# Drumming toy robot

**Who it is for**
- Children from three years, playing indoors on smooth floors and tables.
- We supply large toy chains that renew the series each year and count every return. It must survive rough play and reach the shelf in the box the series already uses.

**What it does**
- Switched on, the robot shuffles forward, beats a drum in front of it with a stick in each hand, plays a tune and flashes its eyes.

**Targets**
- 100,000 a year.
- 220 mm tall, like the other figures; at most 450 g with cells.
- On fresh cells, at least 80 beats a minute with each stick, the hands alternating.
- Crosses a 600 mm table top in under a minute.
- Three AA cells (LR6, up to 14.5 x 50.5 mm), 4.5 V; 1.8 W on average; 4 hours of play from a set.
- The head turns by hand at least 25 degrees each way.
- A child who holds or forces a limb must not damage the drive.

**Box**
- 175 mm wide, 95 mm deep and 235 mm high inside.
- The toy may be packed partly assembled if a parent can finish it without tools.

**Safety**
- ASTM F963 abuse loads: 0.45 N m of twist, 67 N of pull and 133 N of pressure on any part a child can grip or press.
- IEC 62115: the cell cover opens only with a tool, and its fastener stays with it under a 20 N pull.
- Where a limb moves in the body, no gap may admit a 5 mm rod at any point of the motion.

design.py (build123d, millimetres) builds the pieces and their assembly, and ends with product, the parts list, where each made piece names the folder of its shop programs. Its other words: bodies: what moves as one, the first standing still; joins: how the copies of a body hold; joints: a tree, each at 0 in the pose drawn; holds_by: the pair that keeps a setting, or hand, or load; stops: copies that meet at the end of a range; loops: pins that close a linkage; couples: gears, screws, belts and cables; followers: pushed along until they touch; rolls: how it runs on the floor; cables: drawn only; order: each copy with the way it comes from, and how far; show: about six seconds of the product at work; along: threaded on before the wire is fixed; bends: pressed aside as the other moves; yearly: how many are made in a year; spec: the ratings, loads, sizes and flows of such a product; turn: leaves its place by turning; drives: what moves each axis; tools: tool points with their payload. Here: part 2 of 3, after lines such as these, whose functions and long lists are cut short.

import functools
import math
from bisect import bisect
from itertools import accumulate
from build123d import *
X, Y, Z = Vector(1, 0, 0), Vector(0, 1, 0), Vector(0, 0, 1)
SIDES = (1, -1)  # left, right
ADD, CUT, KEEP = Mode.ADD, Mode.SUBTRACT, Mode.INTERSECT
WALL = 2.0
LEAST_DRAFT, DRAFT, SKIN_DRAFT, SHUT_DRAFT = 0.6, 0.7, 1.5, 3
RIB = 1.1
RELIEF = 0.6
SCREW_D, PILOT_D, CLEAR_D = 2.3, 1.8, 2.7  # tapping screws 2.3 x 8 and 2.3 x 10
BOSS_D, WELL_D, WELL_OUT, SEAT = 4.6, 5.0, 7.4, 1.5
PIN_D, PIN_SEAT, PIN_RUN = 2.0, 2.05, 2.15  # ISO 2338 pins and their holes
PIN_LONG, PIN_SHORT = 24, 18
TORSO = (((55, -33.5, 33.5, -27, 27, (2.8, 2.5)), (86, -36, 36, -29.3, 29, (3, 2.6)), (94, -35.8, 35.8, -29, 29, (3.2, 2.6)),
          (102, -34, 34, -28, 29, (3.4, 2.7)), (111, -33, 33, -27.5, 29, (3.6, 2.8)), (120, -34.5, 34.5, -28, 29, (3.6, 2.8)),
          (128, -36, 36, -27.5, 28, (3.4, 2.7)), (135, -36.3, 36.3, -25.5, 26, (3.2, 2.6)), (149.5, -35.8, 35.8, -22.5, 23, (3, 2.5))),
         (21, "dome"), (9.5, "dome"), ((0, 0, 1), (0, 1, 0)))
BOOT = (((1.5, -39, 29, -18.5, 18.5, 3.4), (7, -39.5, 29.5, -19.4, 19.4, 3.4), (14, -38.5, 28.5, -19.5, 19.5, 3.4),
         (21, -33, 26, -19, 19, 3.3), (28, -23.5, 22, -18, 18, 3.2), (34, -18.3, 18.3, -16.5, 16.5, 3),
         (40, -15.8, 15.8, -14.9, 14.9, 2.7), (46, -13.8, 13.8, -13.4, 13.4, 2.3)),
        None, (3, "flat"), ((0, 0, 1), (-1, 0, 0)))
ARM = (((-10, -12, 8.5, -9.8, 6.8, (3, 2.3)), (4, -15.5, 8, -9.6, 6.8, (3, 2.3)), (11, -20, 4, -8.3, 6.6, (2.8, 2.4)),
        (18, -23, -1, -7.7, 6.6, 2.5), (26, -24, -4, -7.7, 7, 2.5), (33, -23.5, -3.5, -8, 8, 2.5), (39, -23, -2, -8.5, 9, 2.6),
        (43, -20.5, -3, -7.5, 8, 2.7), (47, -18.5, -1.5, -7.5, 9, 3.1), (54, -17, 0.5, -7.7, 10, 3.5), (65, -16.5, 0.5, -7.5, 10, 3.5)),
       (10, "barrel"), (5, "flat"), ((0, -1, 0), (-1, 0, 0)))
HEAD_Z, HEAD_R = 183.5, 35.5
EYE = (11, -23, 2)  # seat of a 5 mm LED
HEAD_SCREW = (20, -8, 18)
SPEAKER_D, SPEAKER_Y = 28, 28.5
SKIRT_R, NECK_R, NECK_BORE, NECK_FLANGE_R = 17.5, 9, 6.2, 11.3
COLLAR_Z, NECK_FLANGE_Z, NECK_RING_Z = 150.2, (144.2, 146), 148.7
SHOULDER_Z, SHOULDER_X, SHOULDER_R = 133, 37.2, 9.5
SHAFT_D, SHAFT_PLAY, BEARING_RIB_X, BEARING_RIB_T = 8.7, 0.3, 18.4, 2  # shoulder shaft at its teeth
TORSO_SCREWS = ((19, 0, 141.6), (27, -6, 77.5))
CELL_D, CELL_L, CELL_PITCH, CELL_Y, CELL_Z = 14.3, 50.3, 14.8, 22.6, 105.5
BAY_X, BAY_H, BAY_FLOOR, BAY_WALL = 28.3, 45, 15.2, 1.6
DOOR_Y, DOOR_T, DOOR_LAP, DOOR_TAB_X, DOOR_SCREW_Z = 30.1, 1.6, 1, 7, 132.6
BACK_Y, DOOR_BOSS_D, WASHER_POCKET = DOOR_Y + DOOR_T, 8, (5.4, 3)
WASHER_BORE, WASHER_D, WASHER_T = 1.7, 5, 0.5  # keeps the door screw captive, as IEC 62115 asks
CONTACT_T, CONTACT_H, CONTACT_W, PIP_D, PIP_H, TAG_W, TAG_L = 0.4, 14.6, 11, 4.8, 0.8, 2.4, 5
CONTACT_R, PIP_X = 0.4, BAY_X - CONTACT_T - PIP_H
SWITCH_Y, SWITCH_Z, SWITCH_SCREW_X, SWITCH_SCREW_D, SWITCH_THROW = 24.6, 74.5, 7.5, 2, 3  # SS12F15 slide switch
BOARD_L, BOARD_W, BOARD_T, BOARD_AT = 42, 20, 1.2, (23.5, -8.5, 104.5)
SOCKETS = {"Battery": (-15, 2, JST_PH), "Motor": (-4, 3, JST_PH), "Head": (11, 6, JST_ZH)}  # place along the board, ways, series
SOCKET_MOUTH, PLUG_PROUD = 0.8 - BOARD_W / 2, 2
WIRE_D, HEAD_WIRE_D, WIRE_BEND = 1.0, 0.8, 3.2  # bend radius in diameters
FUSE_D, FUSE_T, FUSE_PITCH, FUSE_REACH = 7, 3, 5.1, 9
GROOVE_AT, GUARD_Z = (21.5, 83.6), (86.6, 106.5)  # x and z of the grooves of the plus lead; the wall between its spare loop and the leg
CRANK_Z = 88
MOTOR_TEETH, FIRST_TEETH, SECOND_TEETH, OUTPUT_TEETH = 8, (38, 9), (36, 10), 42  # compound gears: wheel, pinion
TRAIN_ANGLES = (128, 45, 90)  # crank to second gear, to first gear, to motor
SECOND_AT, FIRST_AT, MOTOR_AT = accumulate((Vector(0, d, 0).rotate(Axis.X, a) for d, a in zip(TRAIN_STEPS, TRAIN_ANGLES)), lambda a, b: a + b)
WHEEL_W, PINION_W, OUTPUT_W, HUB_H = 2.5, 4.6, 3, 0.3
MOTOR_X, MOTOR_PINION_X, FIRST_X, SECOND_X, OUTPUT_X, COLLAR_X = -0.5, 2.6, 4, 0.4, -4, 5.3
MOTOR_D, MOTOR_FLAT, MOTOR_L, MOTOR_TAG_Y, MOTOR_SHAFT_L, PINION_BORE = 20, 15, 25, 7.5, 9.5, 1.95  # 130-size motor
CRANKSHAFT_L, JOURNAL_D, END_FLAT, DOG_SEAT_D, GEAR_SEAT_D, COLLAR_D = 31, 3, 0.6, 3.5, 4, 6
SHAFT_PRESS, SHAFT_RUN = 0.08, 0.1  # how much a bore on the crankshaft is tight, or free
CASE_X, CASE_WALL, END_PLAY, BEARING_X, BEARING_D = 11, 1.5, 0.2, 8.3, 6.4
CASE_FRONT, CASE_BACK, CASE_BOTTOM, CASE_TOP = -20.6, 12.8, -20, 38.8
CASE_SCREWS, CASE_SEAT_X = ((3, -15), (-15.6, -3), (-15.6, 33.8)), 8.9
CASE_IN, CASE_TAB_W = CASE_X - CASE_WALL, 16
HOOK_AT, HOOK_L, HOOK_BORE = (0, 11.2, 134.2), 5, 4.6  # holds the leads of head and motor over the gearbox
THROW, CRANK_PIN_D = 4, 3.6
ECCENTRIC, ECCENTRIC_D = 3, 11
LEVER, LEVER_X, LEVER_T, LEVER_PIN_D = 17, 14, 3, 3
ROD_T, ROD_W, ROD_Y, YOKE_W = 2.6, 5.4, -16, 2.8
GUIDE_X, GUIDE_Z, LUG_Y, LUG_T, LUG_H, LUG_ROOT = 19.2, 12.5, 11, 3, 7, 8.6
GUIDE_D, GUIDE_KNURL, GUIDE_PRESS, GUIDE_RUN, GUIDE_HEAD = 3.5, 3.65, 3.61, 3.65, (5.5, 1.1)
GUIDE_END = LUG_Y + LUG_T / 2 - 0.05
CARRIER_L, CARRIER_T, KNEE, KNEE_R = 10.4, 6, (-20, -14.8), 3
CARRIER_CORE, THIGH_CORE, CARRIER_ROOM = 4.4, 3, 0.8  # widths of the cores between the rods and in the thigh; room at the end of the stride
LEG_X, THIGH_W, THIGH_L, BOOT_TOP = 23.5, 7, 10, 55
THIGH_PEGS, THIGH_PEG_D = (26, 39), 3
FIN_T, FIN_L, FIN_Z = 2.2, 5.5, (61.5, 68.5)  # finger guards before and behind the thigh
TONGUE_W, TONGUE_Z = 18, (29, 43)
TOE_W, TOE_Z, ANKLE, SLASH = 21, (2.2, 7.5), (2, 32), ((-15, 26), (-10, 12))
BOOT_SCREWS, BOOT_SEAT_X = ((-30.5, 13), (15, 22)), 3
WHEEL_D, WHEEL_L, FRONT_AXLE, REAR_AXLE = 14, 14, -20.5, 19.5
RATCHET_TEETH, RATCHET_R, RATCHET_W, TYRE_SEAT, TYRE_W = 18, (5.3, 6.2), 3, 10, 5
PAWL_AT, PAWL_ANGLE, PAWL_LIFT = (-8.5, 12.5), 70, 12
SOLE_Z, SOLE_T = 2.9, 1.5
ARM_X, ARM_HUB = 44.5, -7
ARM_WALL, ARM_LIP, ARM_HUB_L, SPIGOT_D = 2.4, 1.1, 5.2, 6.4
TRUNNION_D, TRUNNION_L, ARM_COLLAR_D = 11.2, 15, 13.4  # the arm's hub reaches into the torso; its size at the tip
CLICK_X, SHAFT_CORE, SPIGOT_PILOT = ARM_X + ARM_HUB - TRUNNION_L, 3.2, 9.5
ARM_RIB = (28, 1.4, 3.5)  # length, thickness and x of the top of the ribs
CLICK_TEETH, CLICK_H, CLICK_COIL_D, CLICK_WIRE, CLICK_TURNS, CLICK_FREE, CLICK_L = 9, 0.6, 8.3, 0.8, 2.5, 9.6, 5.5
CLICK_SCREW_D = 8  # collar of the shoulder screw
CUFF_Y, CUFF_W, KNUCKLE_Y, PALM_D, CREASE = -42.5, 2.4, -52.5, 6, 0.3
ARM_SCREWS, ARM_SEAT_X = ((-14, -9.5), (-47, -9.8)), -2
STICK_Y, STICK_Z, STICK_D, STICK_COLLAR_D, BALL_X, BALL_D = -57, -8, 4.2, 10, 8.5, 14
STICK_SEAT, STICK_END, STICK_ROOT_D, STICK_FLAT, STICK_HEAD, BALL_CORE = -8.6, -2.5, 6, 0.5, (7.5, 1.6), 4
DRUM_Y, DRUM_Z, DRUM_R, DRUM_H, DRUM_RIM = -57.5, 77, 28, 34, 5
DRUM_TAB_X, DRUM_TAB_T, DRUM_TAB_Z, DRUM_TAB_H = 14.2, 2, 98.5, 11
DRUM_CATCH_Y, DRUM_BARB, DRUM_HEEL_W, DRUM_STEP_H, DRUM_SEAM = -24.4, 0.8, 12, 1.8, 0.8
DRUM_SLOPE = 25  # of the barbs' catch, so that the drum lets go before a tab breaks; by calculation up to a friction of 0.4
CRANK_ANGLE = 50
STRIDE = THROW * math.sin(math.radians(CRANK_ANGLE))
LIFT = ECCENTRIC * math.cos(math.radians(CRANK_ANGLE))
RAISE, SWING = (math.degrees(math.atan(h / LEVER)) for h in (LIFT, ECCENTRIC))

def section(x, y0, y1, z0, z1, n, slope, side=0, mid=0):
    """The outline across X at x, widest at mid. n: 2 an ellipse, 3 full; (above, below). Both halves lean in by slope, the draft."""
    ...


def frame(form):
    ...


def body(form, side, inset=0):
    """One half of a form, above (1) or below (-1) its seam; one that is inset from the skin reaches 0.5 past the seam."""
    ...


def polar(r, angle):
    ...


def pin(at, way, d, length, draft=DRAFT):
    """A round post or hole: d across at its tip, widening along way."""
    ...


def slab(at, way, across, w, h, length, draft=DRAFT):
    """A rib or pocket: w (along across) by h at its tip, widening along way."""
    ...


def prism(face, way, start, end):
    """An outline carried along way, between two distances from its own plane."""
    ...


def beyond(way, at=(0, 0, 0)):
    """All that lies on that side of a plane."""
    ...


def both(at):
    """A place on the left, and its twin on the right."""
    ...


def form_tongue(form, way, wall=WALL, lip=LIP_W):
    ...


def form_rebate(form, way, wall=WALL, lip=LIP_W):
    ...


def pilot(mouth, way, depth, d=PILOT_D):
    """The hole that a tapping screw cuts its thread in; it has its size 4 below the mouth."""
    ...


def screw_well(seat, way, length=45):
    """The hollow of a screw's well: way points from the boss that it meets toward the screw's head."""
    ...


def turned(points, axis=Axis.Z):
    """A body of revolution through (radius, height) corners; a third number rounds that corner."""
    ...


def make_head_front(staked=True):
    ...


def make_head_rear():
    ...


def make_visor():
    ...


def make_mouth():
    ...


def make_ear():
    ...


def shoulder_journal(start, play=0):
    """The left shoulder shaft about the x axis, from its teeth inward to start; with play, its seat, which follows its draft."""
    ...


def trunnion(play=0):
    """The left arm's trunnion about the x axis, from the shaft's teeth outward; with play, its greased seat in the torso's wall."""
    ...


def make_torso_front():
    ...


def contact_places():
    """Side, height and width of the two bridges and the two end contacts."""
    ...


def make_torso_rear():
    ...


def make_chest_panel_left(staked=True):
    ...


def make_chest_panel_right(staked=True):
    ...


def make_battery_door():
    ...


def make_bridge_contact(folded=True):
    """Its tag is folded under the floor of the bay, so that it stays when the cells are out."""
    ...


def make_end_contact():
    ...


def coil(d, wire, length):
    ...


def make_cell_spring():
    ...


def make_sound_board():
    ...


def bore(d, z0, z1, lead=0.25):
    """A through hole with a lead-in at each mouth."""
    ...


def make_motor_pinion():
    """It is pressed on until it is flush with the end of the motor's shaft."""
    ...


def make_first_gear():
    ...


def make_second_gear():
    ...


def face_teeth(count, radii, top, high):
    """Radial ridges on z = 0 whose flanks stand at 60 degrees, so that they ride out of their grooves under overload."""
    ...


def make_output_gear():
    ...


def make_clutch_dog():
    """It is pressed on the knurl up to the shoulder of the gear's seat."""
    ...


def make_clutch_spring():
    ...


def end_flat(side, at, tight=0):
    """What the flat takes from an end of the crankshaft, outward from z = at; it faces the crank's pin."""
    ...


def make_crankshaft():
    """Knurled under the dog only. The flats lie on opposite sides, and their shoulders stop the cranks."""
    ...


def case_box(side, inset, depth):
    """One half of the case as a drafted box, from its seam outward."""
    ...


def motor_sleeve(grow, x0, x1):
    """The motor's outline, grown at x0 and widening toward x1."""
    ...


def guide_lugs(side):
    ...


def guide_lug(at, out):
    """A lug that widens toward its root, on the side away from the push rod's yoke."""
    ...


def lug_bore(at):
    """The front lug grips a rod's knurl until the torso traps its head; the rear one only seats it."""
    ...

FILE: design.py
def case_half(side):
    out = X * side
    with BuildPart() as half:
        add(case_box(side, 0, CASE_X))
        # Tabs that stand outside the torso's ribs
        for z, way in ((CASE_TOP, 1), (CASE_BOTTOM, -1)):
            add(slab(out * CASE_X + Z * (z + way * 0.5), -out, Y, CASE_TAB_W, 5, CASE_WALL, 0))
            add(slab(Z * (z - way * 0.55), out, Y, CASE_TAB_W + 1, 1.2, CASE_X - 0.5))
        add(case_box(side, CASE_WALL, CASE_IN), mode=CUT)
        # Lugs of the legs' guide rods, and the ribs that guide the push rod
        add([guide_lug(at, out) for at in guide_lugs(side)])
        add([pin(at - Y * 2, Y, lug_bore(at), 4, 0) for at in guide_lugs(side)], mode=CUT)
        add([slab((side * (CASE_X + ROD_T), ROD_Y + s * (ROD_W + 0.35 + CASE_WALL) / 2, 20.2), -out, Y, CASE_WALL, 20.4, ROD_T + 0.5, LEAST_DRAFT) for s in SIDES])
        # Bearing of the crankshaft
        add(pin(out * BEARING_X, out, BEARING_D, CASE_X - BEARING_X - 0.5))
        add(Plane.YZ.location * bore(JOURNAL_D + SHAFT_RUN, *sorted((side * BEARING_X, side * CASE_X)), 0.15), mode=CUT)
    return half.part


def make_gearbox_right():
    end, boss = MOTOR_X - MOTOR_L - END_PLAY, CASE_SEAT_X - SEAT
    stops = ((FIRST_AT, FIRST_X - PINION_W - END_PLAY), (SECOND_AT, SECOND_X - PINION_W - 0.4 - END_PLAY))
    with BuildPart() as case:
        add(case_half(-1))
        # Pocket of the 130 motor, with a seat for its end bell and windows for its tags
        add([motor_sleeve(1.4, end - CASE_WALL, -CASE_X + 0.5), motor_sleeve(1.4, -2, -CASE_X + 0.5) & case_box(-1, 0.5, CASE_X)])
        add([pin(at + X * x, -X, d, CASE_X - 0.5 + x) for (at, x), d in zip(stops, (BOSS_D + 1, BOSS_D))])
        add([pin((boss, y, z), -X, BOSS_D, boss + CASE_X - 0.5, LEAST_DRAFT) for y, z in CASE_SCREWS])
        add([motor_sleeve(0.05, end, 1), pin(MOTOR_AT + X * (end + 1), -X, 10.15, 4, 0)], mode=CUT)
        add([slab(MOTOR_AT + X * (end + 1) + Y * s * MOTOR_TAG_Y, -X, Y, 2, 3.6, 4, 0) for s in SIDES], mode=CUT)
        add([pin(at + X * (CASE_IN - PIN_SHORT), X, PIN_D + 0.02, 9, LEAST_DRAFT) for at, x in stops], mode=CUT)
        add([pilot((boss, y, z), -X, boss + CASE_IN - 1) for y, z in CASE_SCREWS], mode=CUT)
    return case.part


def make_gearbox_left():
    stop, reach = (x + WHEEL_W + HUB_H + END_PLAY for x in (FIRST_X, SECOND_X))
    boss = CASE_SEAT_X - SEAT
    with BuildPart() as case:
        add(case_half(1))
        # Saddle over the motor's front bearing
        saddle = pin(MOTOR_AT + X * (MOTOR_X + 0.1), X, 8.8, CASE_X - 0.5) - pin(MOTOR_AT + X * CASE_IN, -X, 5.9, 12, LEAST_DRAFT)
        add(saddle & slab(MOTOR_AT + Vector(-1, 0, 3), X, Y, 12, 8, CASE_X + 0.5))
        add([pin(at + X * stop, X, BOSS_D, CASE_X - stop - 0.5) for at in (FIRST_AT, SECOND_AT)])
        # Half a boss reaches past the first gear's wheel to the second gear's hub
        away = (SECOND_AT - FIRST_AT).normalized()
        add(pin(SECOND_AT + X * reach, X, BOSS_D - 0.15, stop - reach + 0.5) & beyond(away + X * 0.02, SECOND_AT + X * reach))
        add([pin(at + X * (CASE_IN + 0.2), -X, PIN_SEAT, 7, LEAST_DRAFT) for at in (FIRST_AT, SECOND_AT)], mode=CUT)
        # Hook for the leads, open to the back
        hook = Vector(HOOK_AT) - Z * CRANK_Z
        add(pin(hook + X * HOOK_L, -X, HOOK_BORE + 2.4, HOOK_L))
        add(slab((HOOK_L, hook.Y - 1, (hook.Z + CASE_TOP - 1) / 2), -X, Y, 1.6, hook.Z - CASE_TOP + 1, HOOK_L))
        add([pin(hook - X * 0.5, X, HOOK_BORE, HOOK_L + 1), slab(hook + Vector(-0.5, HOOK_BORE / 2, 0), X, Y, HOOK_BORE, WIRE_D + 0.1, HOOK_L + 1)], mode=CUT)
        # Wells whose sockets set this half on the other's bosses
        add([pin((boss - 1, y, z), X, WELL_OUT, CASE_X - boss + 0.5) for y, z in CASE_SCREWS])
        add([pin((boss, y, z), -X, BOSS_D + 0.1, 2, 5) for y, z in CASE_SCREWS], mode=CUT)
        add([s for y, z in CASE_SCREWS for s in screw_well(Vector(boss, y, z), X, CASE_X - CASE_SEAT_X + 0.1)], mode=CUT)
    return case.part


def guide_rod_profile():
    r, knurl, head, high, end = GUIDE_D / 2, GUIDE_KNURL / 2, GUIDE_HEAD[0] / 2, GUIDE_HEAD[1], 2 * GUIDE_END
    return [(0, -high), (head - 0.2, -high), (head, 0.2 - high), (head, 0), (knurl, 0), (knurl, LUG_T - 0.6), (r, LUG_T - 0.3), (r, end - 0.3), (r - 0.3, end), (0, end)]


def make_guide_rod():
    """Knurled under its head, which bears on z = 0."""
    return turned(guide_rod_profile())


def make_crank():
    """Eccentric for the push rod, flange, and pin for the leg carrier. Its bore has the flat of the crankshaft's end."""
    cam, top = LEVER_X - CASE_X - END_PLAY, GUIDE_X - CARRIER_T / 2 - CASE_X - 2 * END_PLAY
    with BuildPart() as crank:
        with BuildSketch():
            with Locations((ECCENTRIC, 0)):
                Circle(ECCENTRIC_D / 2)
                Circle(ECCENTRIC_D / 2 - 1.3, mode=CUT)
            Circle(JOURNAL_D / 2 + 0.95)
        extrude(amount=cam)
        add(pin((ECCENTRIC, 0, cam), Z, ECCENTRIC_D + 3, top - cam, 0))
        add(Pos(THROW, 0, top) * turned([(0, 0), (CRANK_PIN_D / 2, 0), (CRANK_PIN_D / 2, 2.7), (CRANK_PIN_D / 2 - 0.4, 3.1), (0, 3.1)]))
        add(bore(JOURNAL_D - SHAFT_PRESS, 0, top) - end_flat(1, 0, SHAFT_PRESS), mode=CUT)
    return crank.part


def make_push_rod_left():
    """Yoke round the eccentric at the origin, stem along y, pin for the shoulder's lever on top."""
    height, window = SHOULDER_Z - CRANK_Z, ECCENTRIC_D + 0.25
    with BuildPart() as rod:
        with BuildSketch():
            SlotCenterToCenter(2 * ECCENTRIC + 0.4, window + 2 * YOKE_W)
            with Locations((ROD_Y, height / 2)):
                SlotCenterToCenter(height, ROD_W, rotation=90)
            Polygon((ROD_Y, -ROD_W / 2), (-8, -5), (-8, 4.5), (ROD_Y, 4.5), align=None)
            SlotCenterToCenter(2 * ECCENTRIC + 0.4, window, mode=CUT)
        extrude(amount=ROD_T)
        add(Pos(-LEVER, height, ROD_T) * turned([(0, 0), (LEVER_PIN_D / 2, 0), (LEVER_PIN_D / 2, 2.6), (LEVER_PIN_D / 2 - 0.4, 3), (0, 3)]))
    return rod.part


def make_push_rod_right():
    with BuildPart() as rod:
        add(mirror(make_push_rod_left(), Plane.XY, mode=Mode.PRIVATE))
    return rod.part


def click_teeth(grow=0):
    """Ridges on the end of the shoulder shaft, or with grow the grooves in the tip of the arm's trunnion."""
    return face_teeth(CLICK_TEETH, (SPIGOT_D / 2 - 0.3, SHAFT_D / 2 - 0.1 + grow), 0.5, CLICK_H)


def make_shoulder_shaft():
    """Forked lever toward -x, hollow shaft along z, the teeth that drive the arm, and the spigot that it clicks round on when it is forced."""
    neck = CLICK_X - LEVER_X
    end = neck + TRUNNION_L + ARM_HUB_L + CLICK_L
    with BuildPart() as shaft:
        with BuildSketch():
            Circle(SHAFT_D / 2 + 0.9)
            with Locations((-LEVER / 2 - 1.2, 0)):
                RectangleRounded(LEVER + 2, LEVER_PIN_D + 4.4, 1.5)
            with Locations((-LEVER - 1.5, 0)):
                SlotOverall(7.5, LEVER_PIN_D + 0.2, mode=CUT)
        extrude(amount=LEVER_T)
        add(Pos(-Z * LEVER_X) * Rot(0, -90, 0) * shoulder_journal(LEVER_X + 1))
        add(Pos(Z * neck) * click_teeth())
        add(pin(Z * end, -Z, SPIGOT_D - 0.22, end - neck + 0.5, LEAST_DRAFT))
        chamfer(shaft.faces().sort_by(Axis.Z)[-1].edges(), 0.4)
        add([pin(Z * (end - SPIGOT_PILOT - WALL), -Z, SHAFT_CORE, end), pilot(Z * end, -Z, SPIGOT_PILOT)], mode=CUT)
    return shaft.part


def make_shoulder_spring():
    return coil(CLICK_COIL_D, CLICK_WIRE, CLICK_L)


def make_leg_carrier():
    """Slides on two rods with the crank pin in its slot; its lower end is the thigh. The origin is the crankshaft's middle."""
    seam_x, top, (knee, thigh_top) = GUIDE_X + CARRIER_T / 2, GUIDE_Z + LUG_H / 2, KNEE
    foot = THIGH_PEGS[0] - 4 - CRANK_Z
    inner, outer = LEG_X - THIGH_W / 2, LEG_X + THIGH_W / 2
    with BuildPart() as carrier:
        add(slab((seam_x, 0, (thigh_top + foot) / 2), X, Y, THIGH_L, thigh_top - foot, outer - seam_x, -DRAFT))
        fillet(carrier.faces().sort_by(Axis.X)[-1].edges(), 1.2)
        add(slab((seam_x, 0, (knee + foot) / 2), -X, Y, THIGH_L, knee - foot, seam_x - inner, -DRAFT))
        add(slab((seam_x, 0, (top + knee - 0.2) / 2), -X, Y, CARRIER_L, top - knee + 0.2, CARRIER_T, -DRAFT))
        fillet(carrier.edges().sort_by_distance((inner, 0, knee))[0], KNEE_R)
        # The fins split the gap of the hip, so that a 5 mm rod enters at no point of the stride
        with BuildSketch(Plane.YZ.offset(seam_x)):
            with Locations((0, sum(FIN_Z) / 2 - CRANK_Z)):
                RectangleRounded(THIGH_L + 2 * FIN_L, FIN_Z[1] - FIN_Z[0], 2)
        extrude(amount=FIN_T, taper=DRAFT)
        # The thigh is cored from its inner side: widely for the boot's sockets, narrowly where it is bent most
        step_z = THIGH_PEGS[1] + 4 - CRANK_Z
        cores = ((foot + 1.2, step_z, THIGH_L - 3.4), (step_z + 1.5, thigh_top - 2, THIGH_CORE))
        add([slab((outer - 2, 0, (z0 + z1) / 2), -X, Y, w, z1 - z0, 10) for z0, z1, w in cores], mode=CUT)
        add(slab((seam_x - 3.2, 0, 0), X, Y, CARRIER_CORE, 2 * GUIDE_Z - LUG_H, 4), mode=CUT)
        with BuildSketch(Plane.YZ):
            SlotCenterToCenter(2 * THROW + 0.6, CRANK_PIN_D + 0.2, rotation=90)
            with Locations(*[(0, z - CRANK_Z) for z in THIGH_PEGS]):
                Circle(THIGH_PEG_D / 2 + 0.1)
        extrude(amount=outer + 1, mode=CUT)
        add(carrier_bores(0), mode=CUT)
    return carrier.part


def carrier_bores(grow, start=-CARRIER_L, end=CARRIER_L):
    """The lower rod sets the height; the upper one's hole is oblong by the scatter of their pitch, and shares a load on the foot."""
    with BuildSketch(Plane.XZ) as holes:
        with Locations((GUIDE_X, -GUIDE_Z)):
            Circle(GUIDE_RUN / 2 + grow)
        with Locations((GUIDE_X, GUIDE_Z)):
            SlotCenterToCenter(0.1, GUIDE_RUN + 2 * grow, rotation=90)
    return [prism(face, Y, start, end) for face in holes.sketch.faces()]


# ---------------------------------------------------------------- legs

def boot_cuff(inset=0):
    """The ring and the stepped cone on top of a boot."""
    if inset:
        return turned([(0, 41), (13.3 - inset, 41), (13.3 - inset, 46.2 - inset), (10.3 - inset, 47.4 - inset), (10 - inset, 49 - inset / 2), (7.8 - inset, 51.3 - inset / 2),
                       (7.4 - inset, BOOT_TOP - inset - 0.3), (0, BOOT_TOP - inset)])
    return turned([(0, 44.2), (13.4, 44.5, 0.6), (13.4, 46.9, 1), (10.2, 47.4), (9.6, 50.3, 0.8), (7.8, 51), (7.2, BOOT_TOP - 0.4, 0.8), (0, BOOT_TOP)])


def thigh_opening(out):
    return slab(out * (THIGH_W / 2 + 0.1) + Z * (BOOT_TOP - 1), -out, Y, THIGH_L + 0.1, 10, THIGH_W / 2 + 2, SHUT_DRAFT)


def boot_rim(out):
    """All above a boot's lower rim, which rises from the seam by the draft."""
    return beyond(Z - out * math.tan(math.radians(DRAFT)), Z * (BOOT[0][0][0] + 0.05))


def boot_half(side):
    """The inner (1) or outer (-1) half of the left boot."""
    out = -X * side
    axles = [Vector(0, FRONT_AXLE, WHEEL_D / 2), Vector(0, REAR_AXLE, WHEEL_D / 2), Vector(0, *PAWL_AT)]
    screws = [Vector(BOOT_SEAT_X, y, z) for y, z in BOOT_SCREWS]
    ankle = Vector(0, *ANKLE)
    with BuildPart() as half:
        add(body(BOOT, side))
        add(boot_cuff() & beyond(out))
        # Tongue, toe cap, ankle bolt and the slanted vent
        add(slab(out * TONGUE_W / 2 + Vector(0, -18, sum(TONGUE_Z) / 2), -out, Y, 20, TONGUE_Z[1] - TONGUE_Z[0], TONGUE_W / 2) & body(BOOT, side, -RELIEF))
        add(slab(out * TOE_W / 2 + Vector(0, -38, sum(TOE_Z) / 2), -out, Y, 12, TOE_Z[1] - TOE_Z[0], TOE_W / 2) & body(BOOT, side, -0.9))
        add(pin(ankle + out * 19.2, -out, 5.6, 4, 8))
        with BuildSketch(Plane.YZ, mode=Mode.PRIVATE) as vent:
            SlotCenterPoint([(a + b) / 2 for a, b in zip(*SLASH)], SLASH[0], 4.2)
        add(prism(vent.sketch.face(), out, 10, 25) - body(BOOT, side, RELIEF), mode=CUT)
        add([body(BOOT, side, WALL)], mode=CUT)
        add(boot_rim(out), mode=KEEP)
        if side > 0:
            add(form_tongue(BOOT, X) & slab(Z * 6, Z, X, 10, 90, 35.5, 0))
        else:
            add(form_rebate(BOOT, X) & slab(Z * 5.7, Z, X, 10, 90, 36.1, 0), mode=CUT)
        add([boot_cuff(WALL), pin(ankle + out * 17.2, -out, 2.6, 4, 8)], mode=CUT)
        # Bosses of the axles and screws, ledges for the sole, and what holds the thigh
        with BuildPart(mode=Mode.PRIVATE) as inside:
            add([pin(at + out * (WHEEL_L / 2 + END_PLAY), out, 4.2, 15) for at in axles])
            add([slab(out * 14.2 + Vector(0, -5, z), out, Y, 20, RIB - 0.1, 6) for z in (SOLE_Z - 0.75, SOLE_Z + SOLE_T + 0.75)])
            add([pin(at, out, WELL_OUT if side > 0 else BOSS_D, 25, LEAST_DRAFT) for at in screws])
            if side > 0:
                add([pin((THIGH_W / 2 - 2.1, 0, z), out, 5.4, 20, LEAST_DRAFT) for z in THIGH_PEGS])
            else:
                add([pin((-1.5, 0, z), out, THIGH_PEG_D - 0.1, 20, LEAST_DRAFT) for z in THIGH_PEGS])
                low, high = THIGH_PEGS[0] - 7, BOOT_TOP - 2.5
                add(slab((THIGH_W / 2 + 0.1, 0, (low + high) / 2), out, Y, RIB, high - low, 16))
                add(pin(Vector(-1.5, 0, 0) + pawl_stop(), out, 2.4, 22, LEAST_DRAFT))
            add(beyond(out, out * 6) - body(BOOT, side, WALL / 2) - boot_cuff(WALL / 2), mode=CUT)
        add(inside.part)
        # The pins stand in the outer half; the inner one leaves them more room
        add([pin(at + out * (PIN_LONG / 2 + 0.3 * (side > 0)), -out, PIN_RUN + 0.05 if side > 0 else PIN_SEAT, 6, LEAST_DRAFT) for at in axles], mode=CUT)
        if side > 0:
            add([s for at in screws for s in screw_well(at, out)], mode=CUT)
            add([pin((-deep, 0, z), -out, THIGH_PEG_D - 0.22, deep + 2, LEAST_DRAFT) for z, deep in zip(THIGH_PEGS, (16, 13))], mode=CUT)
        else:
            add([pilot(at, out, 9.5) for at in screws], mode=CUT)
        add(thigh_opening(out), mode=CUT)
    return half.part


def mirrored(part):
    with BuildPart() as twin:
        add(mirror(part, Plane.YZ, mode=Mode.PRIVATE))
    return twin.part


@functools.cache
def make_left_boot_inner():
    return boot_half(1)


@functools.cache
def make_left_boot_outer():
    return boot_half(-1)


def make_right_boot_inner():
    return mirrored(make_left_boot_inner())


def make_right_boot_outer():
    return mirrored(make_left_boot_outer())


def make_sole():
    with BuildPart() as sole:
        add(prism(frame(BOOT) * Face(section(0, -36.8, 26.8, -16.3, 16.3, (3.4, 3.4), 0.03)), Z, 0, SOLE_T))
        with BuildSketch():
            with Locations((0, FRONT_AXLE), (0, REAR_AXLE + 2)):
                RectangleRounded(WHEEL_L + 1.2, WHEEL_D + 4, 1)
        extrude(amount=SOLE_T, mode=CUT)
    return sole.part


def roller(d):
    """A wheel with a rim, a hub and a web between them, about z."""
    r, h = d / 2, WHEEL_L / 2
    half = [(0, h), (2.1, h), (2.2, 0.7), (r - 1.4, 0.7), (r - 1.3, h - 0.3), (r - 0.08, h - 0.3, 0.4)]
    return turned(half + [(r, 0)] + [(p[0], -p[1], *p[2:]) for p in half[::-1]])


def make_wheel():
    with BuildPart() as wheel:
        add(roller(WHEEL_D))
        add(bore(PIN_RUN, -WHEEL_L / 2, WHEEL_L / 2), mode=CUT)
    return wheel.part


def make_ratchet_wheel():
    with BuildPart() as wheel:
        add(roller(TYRE_SEAT))
        with BuildSketch():
            Polygon(*[polar(r, 360 * k / RATCHET_TEETH + a) for k in range(RATCHET_TEETH) for r, a in ((RATCHET_R[0], 0), (RATCHET_R[1], 0), (RATCHET_R[1], 3))], align=None)
            Circle(TYRE_SEAT / 2 - 0.7, mode=CUT)
        extrude(amount=RATCHET_W / 2, both=True)
        add(bore(PIN_RUN, -WHEEL_L / 2, WHEEL_L / 2), mode=CUT)
    return wheel.part


def make_tyre():
    seat = TYRE_SEAT / 2 - 0.15
    return turned([(seat, 0), (WHEEL_D / 2, 0, 0.6), (WHEEL_D / 2, TYRE_W, 0.6), (seat, TYRE_W)])


def pawl_nose(r):
    """A point of the pawl's nose, from its pivot, at radius r of the ratchet."""
    y, z = polar(r, PAWL_ANGLE - 0.6)
    return (FRONT_AXLE + y - PAWL_AT[0], WHEEL_D / 2 + z - PAWL_AT[1])


def pawl_stop():
    """The peg that the lifted pawl meets."""
    return Vector(0, *PAWL_AT) + Vector(0, -7, 2 + 1.2).rotate(Axis.X, -PAWL_LIFT)


def make_pawl():
    with BuildPart() as pawl:
        with BuildSketch():
            Polygon((0, 2), (-8.5, 2), pawl_nose(RATCHET_R[1] + 0.9), pawl_nose(RATCHET_R[0] + 0.04), (-7.5, 0.2), (-4, 0), (0, -1.5), align=None)
        extrude(amount=RATCHET_W / 2 - 0.3, both=True)
        add(turned([(0, -WHEEL_L / 2), (2.1, -WHEEL_L / 2), (2.2, 0), (2.1, WHEEL_L / 2), (0, WHEEL_L / 2)]))
        add(bore(PIN_RUN, -WHEEL_L / 2, WHEEL_L / 2), mode=CUT)
    return pawl.part


# ---------------------------------------------------------------- arms, sticks and drum

def arm_body(side, inset=0):
    """One half of the left arm's form, with draft on the flat front of the fist."""
    return body(ARM, side, inset) & beyond(Y + X * side * math.tan(math.radians(SKIN_DRAFT)), Y * (inset + 0.05 - ARM[0][-1][0]))


def arm_skin(side):
    """One half of the left arm, solid, with its cuff and the crease of the knuckles."""
    out = -X * side
    with BuildPart() as skin:
        add(arm_body(side))
        add(slab(out * 12 + Vector(0, CUFF_Y, -10), -out, Y, CUFF_W, 30, 12) & body(ARM, side, -RELIEF))
        add(slab(-out + Vector(0, KNUCKLE_Y, -10), out, Y, 1, 30, 13) - body(ARM, side, CREASE), mode=CUT)
    return skin.part


def arm_rib(side):
    """One of two ribs that carry a sideways pull on the hand from the first screw's well to the hub."""
    (length, thick, top), well = ARM_RIB, Vector(0, *ARM_SCREWS[0])
    across = X.cross(well).normalized() * side
    start = across * (CLICK_COIL_D + thick + 0.8) / 2
    along = (well + across * (WELL_OUT + thick - 1) / 2 - start).normalized()
    rib = slab(start + along * (length / 2 - 2) + X * top, -X, along, length, thick, top - ARM_HUB, LEAST_DRAFT)
    return rib & beyond(along - X * 0.6, start + along * 2 + X * top)


def stick_flat(at, play=0):
    """What the flat takes from a stick's shank, from x = at on toward the fist's seam."""
    return slab((at, STICK_D / 2 - STICK_FLAT + play + 1, 0), X, Y, 2, STICK_D, 20, 0)


@functools.cache
def make_left_arm_inner():
    screws, hand = [Vector(ARM_SEAT_X, y, z) for y, z in ARM_SCREWS], Vector(0, STICK_Y, STICK_Z)
    with BuildPart() as arm:
        add(arm_skin(1))
        # The trunnion carries a sideways pull on the hand into the torso, and its collar stops on the torso's wall
        add([Pos(-X * ARM_X) * trunnion(), pin(X * ARM_HUB, X, ARM_COLLAR_D, 4, SHUT_DRAFT)])
        add(arm_body(1, ARM_WALL), mode=CUT)
        add(form_tongue(ARM, X, ARM_WALL, ARM_LIP))
        # Hub for the shoulder shaft, screw wells, the stick's socket and ribs
        add(pin(X * (ARM_HUB + ARM_HUB_L), -X, SPIGOT_D + 4, ARM_HUB_L - 0.7))
        add(Compound([pin(at, -X, WELL_OUT, 12) for at in screws] + [pin(hand + X * STICK_END, -X, STICK_D + 4.4, 12)]) & body(ARM, 1, WALL / 2))
        add(Compound([arm_rib(s) for s in SIDES]) - (beyond(-X, -X * 3) - body(ARM, 1, WALL / 2)))
        add([pin(X * (ARM_HUB + ARM_HUB_L), -X, SPIGOT_D + 0.1, ARM_HUB_L + TRUNNION_L + 1), facing(X * (CLICK_X - ARM_X), X, Y) * click_teeth(0.25)], mode=CUT)
        add([s for at in screws for s in screw_well(at, -X)], mode=CUT)
        socket = pin(X * STICK_END, -X, STICK_D + 0.1, 12, LEAST_DRAFT) - Rot(0, 0, -DRAFT) * stick_flat(STICK_SEAT - 1, 0.02)
        add([Pos(hand) * s for s in (socket, pin(X * STICK_SEAT, -X, STICK_ROOT_D + 0.2, 3, 10))], mode=CUT)
    return arm.part


@functools.cache
def make_left_arm_outer():
    screws = [Vector(ARM_SEAT_X, y, z) for y, z in ARM_SCREWS]
    with BuildPart() as arm:
        add(arm_skin(-1))
        add(pin((3, STICK_Y - 0.5, STICK_Z), X, PALM_D, 8) - body(ARM, -1, CREASE), mode=CUT)
        add(form_rebate(ARM, X, ARM_WALL, ARM_LIP), mode=CUT)
        add(arm_body(-1, ARM_WALL), mode=CUT)
        # Screw bosses
        add(Compound([pin(at, X, BOSS_D, 14) for at in screws]) - (beyond(X, X * 3) - body(ARM, -1, WALL / 2)))
        add([pilot(at, X, 7.3) for at in screws], mode=CUT)
    return arm.part


def make_right_arm_inner():
    return mirrored(make_left_arm_inner())


def make_right_arm_outer():
    return mirrored(make_left_arm_outer())


def make_stick(staked=True):
    """Along x from the centre of its ball. It is soft: it gives as the ball strikes the drum, and folds over when it is pulled."""
    r, collar, root = STICK_D / 2, STICK_COLLAR_D / 2, STICK_ROOT_D / 2
    seat, end = (ARM_X + x - BALL_X for x in (STICK_SEAT, STICK_END))
    head = pin(X * end, X, *STICK_HEAD, 0)
    section = (pin((0, 0, 0), X, STICK_D, 1, 0) - stick_flat(0)).volume
    tip = end + (0 if staked else head.volume / section)
    with BuildPart() as stick:
        add(Rot(0, 90, 0) * Solid.make_sphere(BALL_D / 2))
        add(turned([(0, 5.7), (4, 5.7), (r, 7.6, 1), (r, 9.6), (collar, 9.9, 0.6), (collar, 12.1, 0.6), (r, 12.4),
                    (r, seat - 3.2, 4), (root, seat - 0.8), (root, seat), (r, seat), (r, tip), (0, tip)], Axis.X))
        # The flat of the shank, the head that is staked inside the fist, and the core from behind
        add(stick_flat(seat), mode=CUT)
        if staked:
            add(head)
        add(pin(-Y * BALL_CORE / 2, Y, BALL_CORE, BALL_D, 1), mode=CUT)
    return stick.part


def drum_flare():
    """The cone that the ribs under the tabs follow up from the lower rim."""
    return pin((0, 0, 0), Z, 2 * DRUM_R - 0.05, DRUM_H, SHUT_DRAFT)


def make_drum_body():
    wall_r, top, catch = DRUM_R - 1.9, DRUM_H - 2.7, DRUM_CATCH_Y + 0.05 - DRUM_Y
    tab_z = DRUM_TAB_Z - DRUM_Z - DRUM_TAB_H / 2
    lean = (DRUM_BARB + 0.05) * math.tan(math.radians(DRUM_SLOPE))
    belly = Pos(0, -DRUM_Y - 0.05, -DRUM_Z) * body(TORSO, -1)
    with BuildPart() as drum:
        add(turned([(0, DRUM_RIM - 1.8), (wall_r + 0.1, DRUM_RIM - 1.8), (wall_r + 0.2, 0), (DRUM_R - 0.5, 0), (DRUM_R, DRUM_SEAM), (DRUM_R - 0.1, DRUM_RIM, 0.8),
                    (wall_r + 0.1, DRUM_RIM), (wall_r - 0.15, top), (wall_r - 1.55, top), (wall_r - 1.8, DRUM_RIM), (0, DRUM_RIM)]))
        # Two barbed tabs that snap into the belly, on ribs; a step on each and the heel on the lower rim bear on the belly
        for s in SIDES:
            inner, outer = s * (DRUM_TAB_X - DRUM_TAB_T / 2), s * (DRUM_TAB_X + DRUM_TAB_T / 2)
            barb = outer + s * (DRUM_BARB + 0.05)
            with BuildSketch(Plane.XY.offset(tab_z)):
                corners = [(inner, 21.6), (outer, 20.4), (outer, catch), (barb, catch + lean), (outer - s * 0.5, catch + 3), (inner, catch + 3)]
                Polygon(*corners[::s], align=None)
            extrude(amount=DRUM_TAB_H, taper=LEAST_DRAFT)
            add(slab((s * DRUM_TAB_X, 26.5, tab_z + DRUM_TAB_H + DRUM_STEP_H), -Z, X, DRUM_TAB_T - 0.4, 10.6, DRUM_STEP_H + 0.5) - belly)
            add(slab((s * DRUM_TAB_X, 25.3, tab_z + 0.5), -Z, X, DRUM_TAB_T, 8.4, tab_z + 0.5 - DRUM_SEAM, LEAST_DRAFT) & drum_flare() - pin(Z * 4, -Z, 2 * wall_r + 1, 4, 0))
        add(slab((0, DRUM_R + 1.2, DRUM_RIM - 0.9), -Z, X, DRUM_HEEL_W, 4.6, DRUM_RIM - 0.9 - DRUM_SEAM) - belly)
    return drum.part


def make_drum_top():
    """From the lower edge of its rim."""
    skin, wall_r = DRUM_RIM - 1, DRUM_R - 1.9
    return turned([(0, skin - 1.7), (wall_r - 0.08, skin - 1.7), (wall_r, 0), (DRUM_R, 0, 0.6), (DRUM_R - 0.1, DRUM_RIM, 1.2), (DRUM_R - 2.6, DRUM_RIM, 0.6),
                   (DRUM_R - 3.1, skin + 0.3), (DRUM_R - 5.4, skin + 0.3), (DRUM_R - 5.8, skin), (0, skin)])


# ---------------------------------------------------------------- bought parts

def tapping_screw(d, length):
    head, high = 0.95 * d, 0.83 * d
    with BuildPart() as screw:
        add(turned([(0, -length), (0.1 * d, -length), (d / 2, 0.8 * d - length), (d / 2, 0), (head, 0), (head, 0.48 * d), (0.64 * d, high), (0, high)]))
        with BuildSketch(Plane.XY.offset(high)):
            Rectangle(d, 0.5)
            Rectangle(0.5, d)
        extrude(amount=-d / 2, mode=CUT)
    return screw.part


def make_shoulder_screw():
    """A tapping screw whose head has a collar for the shoulder's spring."""
    with BuildPart() as screw:
        add(tapping_screw(SCREW_D, 8))
        add(turned([(0, 0), (CLICK_SCREW_D / 2, 0), (CLICK_SCREW_D / 2, 0.6), (0, 0.6)]))
    return screw.part


def make_door_washer():
    """A nylon washer whose bore reaches to the root of the door screw's thread: the screw is driven through it, and stays in the door."""
    return turned([(WASHER_BORE / 2, 0), (WASHER_D / 2, 0), (WASHER_D / 2, WASHER_T), (WASHER_BORE / 2, WASHER_T)])


def dowel(length):
    r = PIN_D / 2
    return turned([(0, 0), (r - 0.2, 0), (r, 0.2), (r, length - 0.2), (r - 0.2, length), (0, length)])


def make_motor():
    with BuildPart() as motor:
        with BuildSketch():
            Circle(MOTOR_D / 2)
            Rectangle(MOTOR_D, MOTOR_FLAT, mode=KEEP)
        extrude(amount=-MOTOR_L)
        add([pin(-Z * MOTOR_L, -Z, 10, 2, 0), pin((0, 0, 0), Z, 6, 1.6, 0)])
        add([slab((s * MOTOR_TAG_Y, 0, -MOTOR_L), -Z, X, 0.4, 2, 3.4, 0) for s in SIDES])
        add(pin(Z * 2, -Z, PIN_D + 0.05, MOTOR_L + 2, 0), mode=CUT)
    return motor.part


def make_motor_shaft():
    return turned([(0, -MOTOR_L + 0.1), (PIN_D / 2, -MOTOR_L + 0.1), (PIN_D / 2, MOTOR_SHAFT_L - 0.2), (PIN_D / 2 - 0.2, MOTOR_SHAFT_L), (0, MOTOR_SHAFT_L)])


def make_motor_capacitor():
    """A ceramic disc whose leads reach the motor's tags."""
    with BuildPart() as capacitor:
        add(turned([(0, -0.8), (2.2, -0.8, 0.6), (2.2, 0.8, 0.6), (0, 0.8)]))
        add([pin((s * 1.5, 0, 0.5), X * s, 0.5, MOTOR_TAG_Y - 1.7, 0) for s in SIDES])
    return capacitor.part


def make_cell():
    r = CELL_D / 2
    return turned([(0, 0), (r - 0.4, 0), (r, 0.5), (r, CELL_L - 1.7), (r - 0.4, CELL_L - 1.2), (2.55, CELL_L - 1.2), (2.55, CELL_L), (0, CELL_L)])


def make_led():
    with BuildPart() as led:
        add(turned([(0, 0), (2.9, 0), (2.9, 1), (2.5, 1), (2.5, 8.6, 2.4), (0, 8.6)]))
        add([slab((s * 1.25, 0, 0), -Z, X, 0.5, 0.5, 4, 0) for s in SIDES])
    return led.part


def make_speaker():
    """Its face on z = 0, the magnet below."""
    r = SPEAKER_D / 2
    with BuildPart() as speaker:
        add(turned([(0, -0.8), (r - 2, -0.8), (r - 1.5, 0), (r, 0), (r, -2.2), (8, -3.2), (6.5, -3.2), (6.5, -5.5), (0, -5.5)]))
        add([slab((s * 3, -10.5, -2.4), -Z, X, 2, 2, 1.2, 0) for s in SIDES])
    return speaker.part

def make_switch():
    """Slide switch with two ears; its face is z = 0, and it lies along x."""
    with BuildPart() as switch:
        with BuildSketch():
            RectangleRounded(2 * SWITCH_SCREW_X + 4.5, 5.7, 1)
            with GridLocations(2 * SWITCH_SCREW_X, 0, 2, 1):
                Circle(SWITCH_SCREW_D / 2 + 0.1, mode=CUT)
        extrude(amount=-0.5)
        add(slab((0, 0, 0), -Z, X, 11, 5.7, 5, 0))
        add([slab((x, 0, -5), -Z, X, 0.5, 1.4, 2.5, 0) for x in (-3, 0, 3)])
        add(slab((0, 0, 1), -Z, X, 3 + SWITCH_THROW, 3.1, 3.1, 0), mode=CUT)
    return switch.part


def make_switch_knob():
    with BuildPart() as knob:
        add(slab((0, 0, -2), Z, X, 3, 3, 11, 0))
        chamfer(knob.faces().sort_by(Axis.Z)[-1].edges(), 0.3)
    return knob.part


def make_wire_sleeve():
    """Round the six leads that go up the neck."""
    return coil(HOOK_BORE + 0.2, 0.4, 8)


def make_fuse():
    """A disc with two leads toward +y; the first lies on the y axis."""
    with BuildPart() as fuse:
        add(Pos(0, -FUSE_REACH, -FUSE_PITCH / 2) * turned([(0, -FUSE_T / 2), (FUSE_D / 2, -FUSE_T / 2, 1), (FUSE_D / 2, FUSE_T / 2, 1), (0, FUSE_T / 2)], Axis.X))
        add([pin((0, -FUSE_REACH, z), Y, 0.5, FUSE_REACH + more, 0) for z, more in ((0, 0.3), (-FUSE_PITCH, -2.5))])
    return fuse.part


def plug_body(name, tight=0):
    """The housing of a plug with its key, in the board's frame; it enters along +y."""
    x, ways, (pitch, margin, deep, high) = SOCKETS[name]
    at, width = Vector(x, SOCKET_MOUTH + deep - 1.2, BOARD_T + high / 2), (ways - 1) * pitch + margin - 2
    length = deep - 1.2 + PLUG_PROUD
    return slab(at, -Y, X, width + tight, high - 1.4 + tight, length, 0) + slab(at + Z * (high / 2 - 0.5), -Y, X, 1.2, 1, length, 0)


def socket(name):
    """A surface-mounted socket that opens to the board's rear edge."""
    x, ways, (pitch, margin, deep, high) = SOCKETS[name]
    with BuildPart() as header:
        add(slab((x, SOCKET_MOUTH, BOARD_T + high / 2), Y, X, (ways - 1) * pitch + margin, high, deep, 0))
        add([slab((x + (k - (ways - 1) / 2) * pitch, SOCKET_MOUTH + deep, BOARD_T + 0.15), Y, X, 0.5, 0.3, 1.6, 0) for k in range(ways)])
        add(plug_body(name), mode=CUT)
    return header.part


def plug(name):
    x, ways, (pitch, margin, deep, high) = SOCKETS[name]
    with BuildPart() as housing:
        add(plug_body(name, 0.04))
        add(slab((x, SOCKET_MOUTH - PLUG_PROUD, BOARD_T + high / 2), Y, X, (ways - 1) * pitch + margin - 1, high - 1.4, 0.8, 0))
    return housing.part


def make_neck_ring():
    with BuildPart() as ring:
        Torus(NECK_R - 0.5, 0.75)
    return ring.part


# ---------------------------------------------------------------- assembly

def facing(at, way, across=None):
    """Stands a piece's z along way, and its x along across."""
    return Plane(at, z_dir=way, x_dir=across).location


def on_axis(at, x, angle=0):
    """On an axis of the gear train, turned by angle from +y."""
    return facing(CRANK + at + X * x, X, Y) * Rot(0, 0, angle)


def meshed(angle, teeth, other, line):
    """The angle of a gear with other teeth that meshes with this one, in the direction line."""
    return line + 180 + 180 / other - (angle - line) * teeth / other


CRANK, HEAD, ORIGIN = Z * CRANK_Z, Z * HEAD_Z, Vector(0, 0, 0)
OUTPUT_ANGLE = 90 + CRANK_ANGLE
SECOND_ANGLE = meshed(OUTPUT_ANGLE, OUTPUT_TEETH, SECOND_TEETH[1], TRAIN_ANGLES[0])
FIRST_ANGLE = meshed(SECOND_ANGLE, SECOND_TEETH[0], FIRST_TEETH[1], TRAIN_ANGLES[1])
MOTOR_ANGLE = meshed(FIRST_ANGLE, FIRST_TEETH[0], MOTOR_TEETH, TRAIN_ANGLES[2])
THROWN = Y.rotate(Axis.X, OUTPUT_ANGLE)
ARM_AT = {s: Pos(s * ARM_X, 0, SHOULDER_Z) * Rot(-s * RAISE, 0, 0) for s in SIDES}
FOOT = {s: Vector(s * LEG_X, -s * STRIDE, 0) for s in SIDES}
CELLS = [(CELL_Z + k * CELL_PITCH, -1 if k else 1) for k in (1, 0, -1)]  # height, and the side of the plus pole
BOARD = facing(BOARD_AT, X, Z)
TAG_Y = CELL_Y - CONTACT_H / 2 - TAG_L + 1
FUSE_AT = Vector(CONTACT_T + 0.25 - BAY_X, TAG_Y + 1, CELL_Z - CELL_PITCH)

if __name__ == "__main__":
    screw, switch_screw, long_pin, short_pin = tapping_screw(SCREW_D, 8), tapping_screw(SWITCH_SCREW_D, 6), dowel(PIN_LONG), dowel(PIN_SHORT)
    ear, led, cell, cell_spring, bridge, end_contact = make_ear(), make_led(), make_cell(), make_cell_spring(), make_bridge_contact(), make_end_contact()
    crank, carrier, shoulder_shaft, stick = make_crank(), make_leg_carrier(), make_shoulder_shaft(), make_stick()
    shoulder_spring, shoulder_screw = make_shoulder_spring(), make_shoulder_screw()
    guide_rod, sole, wheel, ratchet_wheel, tyre, pawl = make_guide_rod(), make_sole(), make_wheel(), make_ratchet_wheel(), make_tyre(), make_pawl()
    plates = [(facing((s * BAY_X, CELL_Y, z), -X * s, Z * s), w) for s, z, w in contact_places()]
    hand = {s: ARM_AT[s] * Pos(s * (BALL_X - ARM_X), STICK_Y, STICK_Z) for s in SIDES}
    assembly = Compound(children=[
        Location() * make_torso_front(),  # Torso front-1
        Location() * make_torso_rear(),  # Torso rear-1
        Location() * make_chest_panel_left(),  # Chest panel left-1
        Location() * make_chest_panel_right(),  # Chest panel right-1
        Location() * make_battery_door(),  # Battery door-1
        *[place * bridge for place, w in plates if w > CONTACT_W],  # Bridge contact
        *[place * end_contact for place, w in plates if w == CONTACT_W],  # End contact
        *[facing((-s * PIP_X, CELL_Y, z), X * s) * cell_spring for z, s in CELLS],  # Cell spring
        *[facing((s * (PIP_X - CELL_L), CELL_Y, z), X * s) * cell for z, s in CELLS],  # AA cell
        facing((0, SWITCH_Y, SWITCH_Z), Y, X) * make_switch(),  # Slide switch-1
        facing((-SWITCH_THROW / 2, SWITCH_Y, SWITCH_Z), Y, X) * make_switch_knob(),  # Switch knob-1
        Pos(FUSE_AT) * make_fuse(),  # Fuse-1
        BOARD * make_sound_board(),  # Sound board-1
        BOARD * socket("Battery"),  # Battery socket-1
        BOARD * socket("Motor"),  # Motor socket-1
        BOARD * socket("Head"),  # Head socket-1
        BOARD * plug("Battery"),  # Battery plug-1
        BOARD * plug("Motor"),  # Motor plug-1
        BOARD * plug("Head"),  # Head plug-1
        Pos(HEAD) * make_head_front(),  # Head front-1
        Pos(HEAD) * make_head_rear(),  # Head rear-1
        Pos(HEAD) * make_visor(),  # Visor-1
        Pos(HEAD) * make_mouth(),  # Mouth-1
        *[Pos(HEAD) * Rot(0, 0, a) * ear for a in (0, 180)],  # Ear
        *[facing(HEAD + at, -Y, X) * led for at in both((EYE[0], EYE[1] + 1, EYE[2]))],  # Eye LED
        facing(HEAD + Y * SPEAKER_Y, Y, -X) * make_speaker(),  # Speaker-1
        Pos(Z * NECK_RING_Z) * make_neck_ring(),  # Neck O-ring-1
        Pos(Z * 143) * make_wire_sleeve(),  # Wire sleeve-1
        Pos(CRANK) * make_gearbox_right(),  # Gearbox right-1
        Pos(CRANK) * make_gearbox_left(),  # Gearbox left-1
        on_axis(MOTOR_AT, MOTOR_X) * make_motor(),  # Motor-1
        on_axis(MOTOR_AT, MOTOR_X) * make_motor_shaft(),  # Motor shaft-1
        on_axis(MOTOR_AT, MOTOR_X - MOTOR_L - 3) * make_motor_capacitor(),  # Motor capacitor-1
        on_axis(MOTOR_AT, MOTOR_PINION_X, MOTOR_ANGLE) * make_motor_pinion(),  # Motor pinion-1
        on_axis(FIRST_AT, FIRST_X, FIRST_ANGLE) * make_first_gear(),  # First gear-1
        on_axis(SECOND_AT, SECOND_X, SECOND_ANGLE) * make_second_gear(),  # Second gear-1
        *[on_axis(at, CASE_IN - PIN_SHORT) * short_pin for at in (FIRST_AT, SECOND_AT)],  # Gear pin
        on_axis(ORIGIN, 0, OUTPUT_ANGLE) * make_crankshaft(),  # Crankshaft-1
        on_axis(ORIGIN, OUTPUT_X, OUTPUT_ANGLE) * make_clutch_dog(),  # Clutch dog-1
        on_axis(ORIGIN, OUTPUT_X, OUTPUT_ANGLE) * make_output_gear(),  # Output gear-1
        on_axis(ORIGIN, OUTPUT_X + OUTPUT_W) * make_clutch_spring(),  # Clutch spring-1
        *[facing(CRANK + X * s * (CASE_X + END_PLAY), X * s, THROWN * s) * crank for s in SIDES],  # Crank
        facing(CRANK + Vector(CASE_X + END_PLAY, 0, LIFT), X, Y) * make_push_rod_left(),  # Push rod left-1
        facing(CRANK - Vector(CASE_X + END_PLAY, 0, LIFT), X, Y) * make_push_rod_right(),  # Push rod right-1
        *[facing(CRANK + Vector(s * GUIDE_X, -GUIDE_END, z * GUIDE_Z), Y) * guide_rod for s in SIDES for z in SIDES],  # Guide rod
        *[Pos(CRANK - Y * s * STRIDE) * Rot(0, 0, 90 - 90 * s) * carrier for s in SIDES],  # Leg carrier
        Pos(FOOT[1]) * make_left_boot_outer(),  # Left boot outer-1
        Pos(FOOT[1]) * make_left_boot_inner(),  # Left boot inner-1
        Pos(FOOT[-1]) * make_right_boot_outer(),  # Right boot outer-1
        Pos(FOOT[-1]) * make_right_boot_inner(),  # Right boot inner-1
        *[Pos(FOOT[s] + Z * SOLE_Z) * sole for s in SIDES],  # Sole
        *[facing(FOOT[s] + Vector(-PIN_LONG / 2, y, z), X) * long_pin for s in SIDES for y, z in ((FRONT_AXLE, WHEEL_D / 2), (REAR_AXLE, WHEEL_D / 2), PAWL_AT)],  # Axle
        *[facing(FOOT[s] + Vector(0, REAR_AXLE, WHEEL_D / 2), X, Y) * wheel for s in SIDES],  # Wheel
        *[facing(FOOT[s] + Vector(0, FRONT_AXLE, WHEEL_D / 2), X, Y) * Rot(0, 0, PAWL_ANGLE) * ratchet_wheel for s in SIDES],  # Ratchet wheel
        *[facing(FOOT[s] + Vector(k * RATCHET_W / 2, FRONT_AXLE, WHEEL_D / 2), X * k) * tyre for s in SIDES for k in SIDES],  # Tyre
        *[facing(FOOT[s] + Vector(0, *PAWL_AT), X, Y) * pawl for s in SIDES],  # Pawl
        *[ARM_AT[s] * facing(X * s * (LEVER_X - ARM_X), X * s, Y) * shoulder_shaft for s in SIDES],  # Shoulder shaft
        *[ARM_AT[s] * facing(X * s * (ARM_HUB + ARM_HUB_L), X * s) * shoulder_spring for s in SIDES],  # Shoulder spring
        ARM_AT[1] * make_left_arm_inner(),  # Left arm inner-1
        ARM_AT[1] * make_left_arm_outer(),  # Left arm outer-1
        ARM_AT[-1] * make_right_arm_inner(),  # Right arm inner-1
        ARM_AT[-1] * make_right_arm_outer(),  # Right arm outer-1
        *[hand[s] * Rot(0, 90 - 90 * s, 0) * stick for s in SIDES],  # Stick
        Pos(0, DRUM_Y, DRUM_Z) * make_drum_body(),  # Drum body-1
        Pos(0, DRUM_Y, DRUM_Z + DRUM_H - DRUM_RIM) * make_drum_top(),  # Drum top-1
        *[facing(at + Y * SEAT, Y) * screw for place in TORSO_SCREWS for at in both(place)],  # Torso screw
        *[facing(HEAD + at + Y * SEAT, Y) * screw for at in both(HEAD_SCREW)],  # Head screw
        *[facing(CRANK + Vector(CASE_SEAT_X, y, z), X) * screw for y, z in CASE_SCREWS],  # Gearbox screw
        *[facing(FOOT[s] + Vector(s * (BOOT_SEAT_X - SEAT), y, z), -X * s) * screw for s in SIDES for y, z in BOOT_SCREWS],  # Boot screw
        *[ARM_AT[s] * facing((s * (ARM_SEAT_X - SEAT), y, z), -X * s) * screw for s in SIDES for y, z in ARM_SCREWS],  # Arm screw
        *[ARM_AT[s] * facing(X * s * (ARM_HUB + ARM_HUB_L + CLICK_L), X * s) * shoulder_screw for s in SIDES],  # Shoulder screw
        *[facing(at - Y * 0.5, -Y) * switch_screw for at in both((SWITCH_SCREW_X, SWITCH_Y, SWITCH_Z))],  # Switch screw
        facing((0, BACK_Y, DOOR_SCREW_Z), Y) * tapping_screw(SCREW_D, 10),  # Door screw-1
        facing((0, DOOR_Y, DOOR_SCREW_Z), -Y) * make_door_washer(),  # Door washer-1
    ])


def copies(name, *numbers):
    return [f"{name}-{n}" for n in numbers]


def made(material, finish, *names, **more):
    return {name: {"folder": name.lower().replace(" ", "_"), "material": material, "finish": finish, **more} for name in names}


def step(way, travel, *names):
    return {"put": list(names), "from": list(way), "travel": travel}


def first(name):
    return {"put": [name]}


WHITE, BLUE, NATURAL = "#f4f3f8 plastic", "#2326b4 plastic", "#ece8dc plastic"
HANDS = ((1, "left", 1), (-1, "right", 2))  # side, word, number of its copies
MOTOR = "130-size brushed DC motor 3-6 V, 7200 rpm at 1 mN m, knurled 2 mm shaft"
SWITCH = "slide switch SS12F15 with detent and 9 mm knob, 0.5 A 50 V DC"


def wire(colour, *corners, d=WIRE_D):
    """A lead that runs straight from corner to corner and is bent round each; above the neck it turns with the head."""
    corners = [Vector(c) for c in corners]
    ways = [(b - a).normalized() for a, b in zip(corners, corners[1:])]
    stops = [(corners[0], ways[0])]
    for corner, before, after in zip(corners[1:], ways, ways[1:]):
        leg = WIRE_BEND * d * math.tan(math.radians(before.get_angle(after)) / 2)
        stops += [(corner - before * leg, before), (corner + after * leg, after)]
    stops.append((corners[-1], ways[-1]))
    return {"d": d, "finish": f"{colour} plastic", "through": [["head" if at.Z > COLLAR_Z else "torso", at, way] for at, way in stops]}


def to_plug(name, number, y):
    """The last corner of a lead, at y behind its way in a plug, and its end there."""
    x, ways, (pitch, _, _, high) = SOCKETS[name]
    end = (BOARD * Pos(x + (number - (ways + 1) / 2) * pitch, SOCKET_MOUTH - PLUG_PROUD, BOARD_T + high / 2)).position
    return [Vector(end.X, y, end.Z), end]


def lane(k):
    """The place of one of the eight leads in the bundle that passes the hook, from its middle."""
    return Vector(1, -1, 0).normalized().rotate(Axis(ORIGIN, (1, 1, 1)), 45 * k) * (HOOK_BORE / 2 - 0.75)


def from_hook(k, z):
    """Through the hook, and down behind the shoulder shaft to the height z."""
    at = Vector(CASE_X + 2.4, *HOOK_AT[1:]) + lane(k)
    return [at, Vector(at.X, at.Y, z)]


def battery_wires():
    """The plus lead lies in the grooves of the back. Both have a spare loop in the left flank, so that the plug goes in with the back laid open."""
    pin_y, floor, (x, z) = SWITCH_Y - 6.6, BAY_FLOOR - BAY_WALL - WIRE_D / 2 - 0.15, GROOVE_AT
    groove = lambda s: [(s * (x - 3.4), floor, z), (s * (x - 7), floor, 80), (s * 9, pin_y - 1.5, 79.6)]
    fuse, spare = FUSE_AT + Vector(0, -2.5, -FUSE_PITCH), [(30.2, floor, z), (30.2, 12.6, 104), (25.3, 8.2, 104), (25.3, 8.6, to_plug("Battery", 1, 0)[1].Z)]
    return [
        wire("red", fuse, (fuse.X + 0.8, floor, z), *groove(-1), (-4.5, pin_y - 1, 70.3), (3, pin_y, 70.3), (3, pin_y, SWITCH_Z - 0.7)),
        wire("red", (0, pin_y, SWITCH_Z + 0.7), (0, pin_y, 79.6), *groove(1)[::-1], *spare, *to_plug("Battery", 1, 4.4)),
        wire("black", (BAY_X + WIRE_D / 2, TAG_Y, CELL_Z + CELL_PITCH), (BAY_X + 0.5, TAG_Y, 123.5), (23.4, 12.4, 134), (32.5, 12.4, 134), (BAY_X + 1, 12.4, 114), (26.8, 12, 104), *to_plug("Battery", 2, 11.8)),
    ]


def motor_wires():
    """They run along the motor's pocket and over the gearbox."""
    tags, x, wires = CRANK + MOTOR_AT, MOTOR_X - MOTOR_L - 2.9, []
    for colour, s, number, k, y, z, cross in (("red", 1, 1, 6, 10.8, 125, 108), ("black", -1, 3, 7, 12, 123.8, 109.4)):
        start, down, end = Vector(x, tags.Y + s * MOTOR_TAG_Y, tags.Z + 1), from_hook(k, cross), to_plug("Motor", number, 7.4 + 0.6 * s)
        rise = [(-CASE_X - 1.8 + 0.6 * s, y, z), (-CASE_X - 1.8 + 0.6 * s, down[0].Y, down[0].Z)]
        over = [(x - 0.5, start.Y + 2, z)] if s < 0 else []
        wires.append(wire(colour, start, *over, (x - 0.5, y, z), *rise, *down, (end[0].X, end[0].Y, cross), *end))
    return wires


def head_wires():
    """Six leads come down the neck, and reach the hook in a bow that leaves the head its turn."""
    ends = [("yellow", n, Vector(3 * s, SPEAKER_Y - 3.6, -10.5), Y) for n, s in zip((1, 3), SIDES)]
    ends += [(colour, n, Vector(s * EYE[0] + k * s * 1.25, EYE[1] + 5, EYE[2]), -Y)
             for s, cathode, anode in ((1, 2, 4), (-1, 5, 6)) for colour, n, k in (("blue", cathode, 1), ("white", anode, -1))]
    wires = []
    for k, (colour, n, end, way) in enumerate(ends):
        down = from_hook(k, to_plug("Head", n, 0)[1].Z)
        neck = [at + lane(k) for at in (Z * 160, Z * 139, Vector(-5.5, *HOOK_AT[1:]))]
        wires.append(wire(colour, HEAD + end, HEAD + end - way * 11, *neck, *down, *to_plug("Head", n, down[0].Y), d=HEAD_WIRE_D))
    return wires
